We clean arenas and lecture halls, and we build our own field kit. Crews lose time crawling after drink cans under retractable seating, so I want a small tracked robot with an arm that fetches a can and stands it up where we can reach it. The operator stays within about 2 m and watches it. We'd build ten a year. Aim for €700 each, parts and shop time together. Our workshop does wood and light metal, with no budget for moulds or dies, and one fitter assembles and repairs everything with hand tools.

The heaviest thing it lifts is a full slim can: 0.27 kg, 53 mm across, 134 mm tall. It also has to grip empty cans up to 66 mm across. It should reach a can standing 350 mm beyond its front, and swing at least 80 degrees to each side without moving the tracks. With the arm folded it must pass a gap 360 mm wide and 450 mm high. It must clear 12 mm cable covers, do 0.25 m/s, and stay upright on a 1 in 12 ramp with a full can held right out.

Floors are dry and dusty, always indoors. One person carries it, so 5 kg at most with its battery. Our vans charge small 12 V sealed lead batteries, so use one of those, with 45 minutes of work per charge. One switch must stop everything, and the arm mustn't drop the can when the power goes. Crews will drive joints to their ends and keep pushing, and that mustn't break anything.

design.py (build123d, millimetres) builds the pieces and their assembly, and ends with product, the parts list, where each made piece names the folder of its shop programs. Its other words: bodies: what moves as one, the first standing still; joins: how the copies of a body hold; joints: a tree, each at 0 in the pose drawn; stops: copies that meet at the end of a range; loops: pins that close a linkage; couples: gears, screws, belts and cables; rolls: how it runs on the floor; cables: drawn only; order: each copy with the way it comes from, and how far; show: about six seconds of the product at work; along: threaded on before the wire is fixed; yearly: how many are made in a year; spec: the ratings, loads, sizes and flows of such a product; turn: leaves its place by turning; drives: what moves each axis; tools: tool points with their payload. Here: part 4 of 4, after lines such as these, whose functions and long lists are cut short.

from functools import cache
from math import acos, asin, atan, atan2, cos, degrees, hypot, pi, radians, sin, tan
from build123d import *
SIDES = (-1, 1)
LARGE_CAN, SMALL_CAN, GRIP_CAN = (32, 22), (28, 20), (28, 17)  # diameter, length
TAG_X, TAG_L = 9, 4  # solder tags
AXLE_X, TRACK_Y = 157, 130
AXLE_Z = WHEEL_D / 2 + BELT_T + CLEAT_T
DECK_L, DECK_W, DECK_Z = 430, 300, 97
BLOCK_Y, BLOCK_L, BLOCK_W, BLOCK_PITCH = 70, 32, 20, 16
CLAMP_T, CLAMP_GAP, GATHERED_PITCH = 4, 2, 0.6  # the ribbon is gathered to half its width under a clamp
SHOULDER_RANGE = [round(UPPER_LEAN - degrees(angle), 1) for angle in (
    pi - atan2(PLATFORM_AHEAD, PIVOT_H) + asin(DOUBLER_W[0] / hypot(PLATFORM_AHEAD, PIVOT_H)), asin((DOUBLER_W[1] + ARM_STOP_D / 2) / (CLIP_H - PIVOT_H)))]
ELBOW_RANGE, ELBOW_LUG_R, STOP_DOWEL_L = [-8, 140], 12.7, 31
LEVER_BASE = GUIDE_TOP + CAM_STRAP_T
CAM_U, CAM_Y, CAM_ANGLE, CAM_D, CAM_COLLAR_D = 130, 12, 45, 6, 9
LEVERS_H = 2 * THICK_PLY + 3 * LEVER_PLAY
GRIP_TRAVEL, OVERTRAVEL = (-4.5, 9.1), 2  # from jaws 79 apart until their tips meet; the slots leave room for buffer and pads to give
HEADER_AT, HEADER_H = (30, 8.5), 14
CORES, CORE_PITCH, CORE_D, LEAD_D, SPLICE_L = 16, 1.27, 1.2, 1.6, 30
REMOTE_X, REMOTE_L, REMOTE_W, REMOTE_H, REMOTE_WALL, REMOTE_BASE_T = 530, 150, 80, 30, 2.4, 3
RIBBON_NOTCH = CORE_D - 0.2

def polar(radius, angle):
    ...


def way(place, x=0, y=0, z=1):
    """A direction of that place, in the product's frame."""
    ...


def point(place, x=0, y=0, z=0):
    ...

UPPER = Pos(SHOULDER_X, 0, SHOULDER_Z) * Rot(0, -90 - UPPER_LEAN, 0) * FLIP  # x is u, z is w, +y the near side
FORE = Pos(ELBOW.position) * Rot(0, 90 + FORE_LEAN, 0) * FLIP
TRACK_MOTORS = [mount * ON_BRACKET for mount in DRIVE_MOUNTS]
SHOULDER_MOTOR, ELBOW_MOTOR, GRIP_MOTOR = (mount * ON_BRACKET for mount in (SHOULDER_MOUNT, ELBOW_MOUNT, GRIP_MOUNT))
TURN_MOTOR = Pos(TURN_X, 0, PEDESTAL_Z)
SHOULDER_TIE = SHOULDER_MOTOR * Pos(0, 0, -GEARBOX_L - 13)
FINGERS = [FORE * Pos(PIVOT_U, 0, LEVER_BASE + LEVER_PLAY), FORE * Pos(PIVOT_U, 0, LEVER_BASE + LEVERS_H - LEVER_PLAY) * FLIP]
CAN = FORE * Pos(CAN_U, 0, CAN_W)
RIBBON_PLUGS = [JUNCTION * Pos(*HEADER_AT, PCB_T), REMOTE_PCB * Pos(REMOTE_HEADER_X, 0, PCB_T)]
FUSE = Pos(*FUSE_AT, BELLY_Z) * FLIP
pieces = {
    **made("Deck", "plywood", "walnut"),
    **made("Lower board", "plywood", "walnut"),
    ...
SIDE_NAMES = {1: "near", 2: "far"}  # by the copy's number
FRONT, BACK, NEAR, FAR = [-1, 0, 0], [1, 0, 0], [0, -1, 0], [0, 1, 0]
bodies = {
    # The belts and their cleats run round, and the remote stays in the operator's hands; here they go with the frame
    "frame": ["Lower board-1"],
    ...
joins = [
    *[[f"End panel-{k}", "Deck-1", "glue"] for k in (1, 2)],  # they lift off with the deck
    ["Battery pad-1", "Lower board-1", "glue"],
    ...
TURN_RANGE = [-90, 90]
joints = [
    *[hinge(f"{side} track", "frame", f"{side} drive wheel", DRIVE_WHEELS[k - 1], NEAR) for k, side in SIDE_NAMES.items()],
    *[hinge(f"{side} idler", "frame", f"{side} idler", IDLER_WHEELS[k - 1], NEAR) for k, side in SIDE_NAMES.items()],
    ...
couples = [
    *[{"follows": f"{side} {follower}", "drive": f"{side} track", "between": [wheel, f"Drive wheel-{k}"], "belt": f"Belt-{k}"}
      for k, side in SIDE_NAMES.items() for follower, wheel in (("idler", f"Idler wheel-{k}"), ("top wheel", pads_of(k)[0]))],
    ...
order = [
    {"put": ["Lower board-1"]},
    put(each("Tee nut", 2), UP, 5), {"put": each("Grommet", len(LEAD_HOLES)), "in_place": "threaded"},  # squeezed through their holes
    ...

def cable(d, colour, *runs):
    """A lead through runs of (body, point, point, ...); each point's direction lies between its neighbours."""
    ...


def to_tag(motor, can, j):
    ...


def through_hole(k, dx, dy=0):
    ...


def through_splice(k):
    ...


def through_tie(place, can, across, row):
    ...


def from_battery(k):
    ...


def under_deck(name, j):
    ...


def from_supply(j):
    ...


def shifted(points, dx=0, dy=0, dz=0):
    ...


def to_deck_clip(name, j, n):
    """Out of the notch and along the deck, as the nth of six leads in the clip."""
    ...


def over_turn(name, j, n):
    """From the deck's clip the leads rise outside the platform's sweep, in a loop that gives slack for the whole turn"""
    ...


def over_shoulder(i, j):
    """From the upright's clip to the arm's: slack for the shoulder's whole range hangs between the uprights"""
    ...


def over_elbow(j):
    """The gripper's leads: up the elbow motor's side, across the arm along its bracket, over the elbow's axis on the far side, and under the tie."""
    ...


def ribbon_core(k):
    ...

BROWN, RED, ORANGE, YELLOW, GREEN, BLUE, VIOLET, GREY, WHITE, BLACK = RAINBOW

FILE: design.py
RIBBON_START, RIBBON_END = point(RIBBON_PLUGS[0], 3, 0, HEADER_H - 2), point(RIBBON_PLUGS[1], -3, 0, HEADER_H - 2)
NOTCH_X, NOTCH_Z = REMOTE_X - REMOTE_L / 2, REMOTE_BASE_T + RIBBON_NOTCH / 2
# The ribbon is 3 m of 26 AWG, and costs the tracks 1 V; the slack that lies on the floor is left out
RIBBON_LINE = [RIBBON_START, *shifted([RIBBON_START], 2), (-28, 97, 95), (-22, 97, 106), (-11, 96, 110), (-2, 88, 104),
               *[(0, BLOCK_Y + y, DECK_Z + CLAMP_GAP / 2) for y in (9, 4, -4, -9)], (7, 48, 100), (20, 22, 100), (36, -6, 99.5),
               (70, -34, 98), (117, -42, 98), (158, -43, 98), (192, -38, 99), (217, -27, 101), (248, -17, 104), (280, -15, 106), (312, -14, 102), (345, -12, 104),
               (385, -6, 85), (412, -1, 35), (435, 0, 7), (NOTCH_X - 3, 0, NOTCH_Z), (NOTCH_X + 6, 0, NOTCH_Z), *shifted([RIBBON_END], -2), RIBBON_END]

# One rail: 12 V from the lead battery, through the 4 A blade fuse, the junction board and ribbon cores 1 and 2 to the power switch,
# which is the stop and cuts all drives; cores 3 and 4 are its return. Each motor hangs on a reversing switch in the remote,
# and on a resettable fuse of its own on the junction board, which is sure to trip at twice the current that it holds. Amps rated;
# in usual work; stalled at 12 V; stalled with a warm winding, behind ribbon and fuse, on a battery that is down to 11.5 V:
#   near track  0.6; 0.3, 0.5 in a turn;   1.4; 0.95   fuse MF-R040, holds 0.4   cores 5, 6
#   far track   0.6; 0.3, 0.5 in a turn;   1.4; 0.95   fuse MF-R040, holds 0.4   cores 7, 8
#   turn        0.3; 0.15;                 0.7; 0.48   fuse MF-R020, holds 0.2   cores 9, 10
#   shoulder    0.4; 0.2, 0.35 at reach;   0.9; 0.64   fuse MF-R030, holds 0.3   cores 11, 12
#   elbow       0.4; 0.2, 0.3 level;       0.9; 0.64   fuse MF-R030, holds 0.3   cores 13, 14
#   gripper     0.3; 0.1;                  0.7; 0.48   fuse MF-R020, holds 0.2   cores 15, 16
# A fuse bears its motor's rated current for longer than any turn, lift or grip takes. From the fuses the way goes
# on by a keyed plug and two 22 AWG leads. Plugs, boards and power switch bear the 6 A of all six stalled, which the
# ribbon's resistance cuts to 4.5 A. There are no brakes, encoders, sensors or fans.
# A toggle pushed forward puts plus on pin 2 of its plug, and plus on a motor's marked tag (its own +y) turns the shaft clockwise.
# The track motors face opposite ways, so the near one's pair is crossed: both toggles forward drive straight ahead.
cables = [
    cable(LEAD_D, RED, ("frame", *from_battery(1), (35, 50, 42), (24, 54, 46), (-5, 58, 57), point(FUSE, 15, -12, 5), point(FUSE, 12, -12, 5))),
    cable(LEAD_D, RED, ("frame", *from_supply(1), (-60, 58, 86), (-62, 44, 77), *through_hole(1, 0, 2), (-59, 50, 55), point(FUSE, -15, -12, 5), point(FUSE, -12, -12, 5))),
    cable(LEAD_D, BLACK, ("frame", *from_supply(-1), (-64, 56, 87), (-63, 40, 77), *through_hole(1, 0, -2), (-59, 42, 48), (-51, 50, 40), (-42, 50, 40), *from_battery(0)[::-1])),
    *[cable(LEAD_D, colour, ("frame", *under_deck("turn", j), (-106 + j, 58, 86), (-111 + 2 * j, 43, 77), *through_hole(0, 2 * j), (-120, 32 + 4 * j, 50),
                             (-133, 4 + j * TAG_X, 48), *to_tag(TURN_MOTOR, LARGE_CAN, j)))
      for j, colour in zip(SIDES, (BLACK, RED))],
    *[cable(LEAD_D, colour, ("frame", *under_deck(f"{SIDE_NAMES[k]} track", j), *shifted([(-72, 58, 82), (-45, 32, 78), (0, 20, 74), (70, 4, 75), (108, 0, 78)], dy=2 * side + j),
                             *through_hole(2, 0, 2 * side + j), (130, 8 * side + j, 46), (AXLE_X + j * TAG_X, 30 * side, AXLE_Z), *to_tag(TRACK_MOTORS[k - 1], LARGE_CAN, side * j)))
      for k, side in zip(SIDE_NAMES, SIDES) for j, colour in zip(SIDES, (BLACK, RED))],
    cable(LEAD_D, ORANGE, ("frame", *to_deck_clip("shoulder", 1, 4), (-21, 62, 100), (-26, 48, 106), (-42, 28, 120), (-54, 8, 124), (-58, -15, 112), (-50, -42, 100), (-32, -52, 99),
                           *through_splice(0), (13, -3, 157), (11, 0, 186), (-9, 0, 206), (-41, -8, 199)),
          ("turret", (-68, -19, 175), *through_tie(SHOULDER_TIE, LARGE_CAN, -1, 1), (-98, -20, 176), (-96, -15, 186), (-82, -6, 188), (-66, 4, 182), (-65, 9, 172), *to_tag(SHOULDER_MOTOR, LARGE_CAN, -1))),
    cable(LEAD_D, BROWN, ("frame", *over_turn("shoulder", -1, 3)),
          ("turret", (-66, -15, 172), *through_tie(SHOULDER_TIE, LARGE_CAN, -1, 0), (-98, -17, 177), (-93, -14, 186), (-76, -13, 192), (-64, -12, 190), (-64, -10, 175), *to_tag(SHOULDER_MOTOR, LARGE_CAN, 1))),
    cable(LEAD_D, BLUE, ("frame", *over_turn("elbow", 1, 2)),
          ("turret", (-67, -18, 169), *through_tie(SHOULDER_TIE, LARGE_CAN, 0, 1), (-105, -25, 182), (-135, -28, 221), (-158, -30, 255)), *over_shoulder(1, 1),
          ("upper arm", point(UPPER, 96, 6, 15), point(UPPER, 98, 9, 24), *to_tag(ELBOW_MOTOR, SMALL_CAN, 1))),
    cable(LEAD_D, BLACK, ("frame", *over_turn("elbow", -1, 1)),
          ("turret", (-68, -16, 169), *through_tie(SHOULDER_TIE, LARGE_CAN, 0, 0), (-104, -22.5, 183), (-134, -26, 223), (-157, -28.5, 256)), *over_shoulder(-1, 1),
          ("upper arm", point(UPPER, 96, -1, 15), point(UPPER, 98, -7, 24), *to_tag(ELBOW_MOTOR, SMALL_CAN, -1))),
    cable(LEAD_D, WHITE, ("frame", *over_turn("gripper", 1, 0)),
          ("turret", (-68, -18, 166), *through_tie(SHOULDER_TIE, LARGE_CAN, 1, 0), (-104, -27, 166), (-128, -44, 152), (-156, -38, 158), (-182, -31, 172), (-187, -30, 200), (-183, -29, 232), (-170, -29, 258)),
          *over_shoulder(-1, -1), *over_elbow(-1)),
    # The red lead's spare length hangs over the platform's edge, too short to reach the deck or a track
    cable(LEAD_D, RED, ("frame", *over_turn("gripper", -1, 5)),
          ("turret", (-68, -20, 167), *through_tie(SHOULDER_TIE, LARGE_CAN, 1, 1), (-104, -30, 164), (-126, -58, 152), (-139, -92, 153), *through_splice(2),
           (-185, -120, 128), (-191, -113, 137), (-181, -103, 151), (-152, -84, 152), (-141, -60, 151), *through_splice(1)[::-1], (-188, -33, 178), (-189, -31, 200), (-185, -31, 232), (-169, -31, 258)),
          *over_shoulder(1, -1), *over_elbow(1)),
    *[ribbon_core(k) for k in range(CORES)],
]

SET_DOWN = {"turn": 50, "shoulder": -88, "elbow": 136}

product = {
    "name": "Tracked pick-and-place robot",
    "yearly": 10,
    "pieces": pieces, "bodies": bodies, "joins": joins, "joints": joints, "couples": couples,
    "stops": [*[{"joint": "turn", "at": end, "between": ["Stop post-1", "Cap ring-1"]} for end in TURN_RANGE],
              *[{"joint": "shoulder", "at": end, "between": ["Doubler-1", stop]} for end, stop in zip(SHOULDER_RANGE, ("Platform-1", "Arm stop-1"))],
              *[{"joint": "elbow", "at": end, "between": ["Stop dowel-1", "Splice plate-1"]} for end in ELBOW_RANGE],
              {"joint": "grip", "at": GRIP_TRAVEL[0], "between": ["Nut carrier-1", "Buffer washer-1"]},
              {"joint": "grip", "at": GRIP_TRAVEL[1], "between": ["Grip pad-1", "Grip pad-4"]}],  # with the jaws empty
    "loops": [{"type": "slot", "between": [f"{side} finger", "forearm"], "at": point(FORE, CAM_U, j * CAM_Y, LEVER_BASE + LEVERS_H / 2), "axis": way(FORE),
               "along": way(FINGERS[k - 1], *polar(1, CAM_ANGLE), 0)} for (k, side), j in zip(SIDE_NAMES.items(), SIDES)],
    "drives": [  # speeds are those of usual work; the motors are named by their free speed
        *[{"joint": f"{side} track", "by": [f"Track gearbox-{k}", f"Track shaft-{k}"], "rated": 0.4, "peak": 0.9, "speed": 470} for k, side in SIDE_NAMES.items()],
        {"joint": "turn", "by": ["Turn gearbox-1", "Turn shaft-1"], "rated": 0.8, "peak": 1.5, "speed": 48},
        # Motor torque x 25 teeth x the efficiency, greased, with the quill's drag: 0.33 at the shoulder, 0.3 at the elbow. The worms hold the arm without power.
        {"joint": "shoulder", "by": ["Shoulder gearbox-1", "Shoulder shaft-1"], "rated": 3.3, "peak": 6.6, "speed": 12},
        {"joint": "elbow", "by": ["Elbow gearbox-1", "Elbow shaft-1"], "rated": 1.8, "peak": 3.8, "speed": 19},
        {"joint": "grip", "by": ["Grip gearbox-1", "Grip shaft-1"], "rated": 100, "peak": 200, "speed": 2},
    ],
    "tools": [{"on": "Nut carrier-1", "at": point(CAN), "payload_kg": 0.27}],  # the two fingers carry the load, on this pivot
    "rolls": {"along": FRONT, "wheels": [[f"{side} {joint}", f"{wheel}-{k}"] for k, side in SIDE_NAMES.items() for joint, wheel in (("track", "Drive wheel"), ("idler", "Idler wheel"))]},
    "cables": cables,
    "order": order,
    "show": [
        {"move": {"elbow": 50, "shoulder": 15}, "seconds": 1.2},
        {"move": {"roll": 200}, "seconds": 1},
        {"move": {"turn": SET_DOWN["turn"], "elbow": 110}, "seconds": 1},
        {"move": SET_DOWN, "seconds": 1.4},
        {"move": {**SET_DOWN, "grip": GRIP_TRAVEL[0]}, "seconds": 0.7},
        {"move": {**SET_DOWN, "grip": 0}, "seconds": 0.5},
        {"move": {"turn": 0, "shoulder": 0, "elbow": 0, "roll": 0}, "seconds": 1.5},
    ],
    "spec": {"grams": 3800, "volts": 12},
}
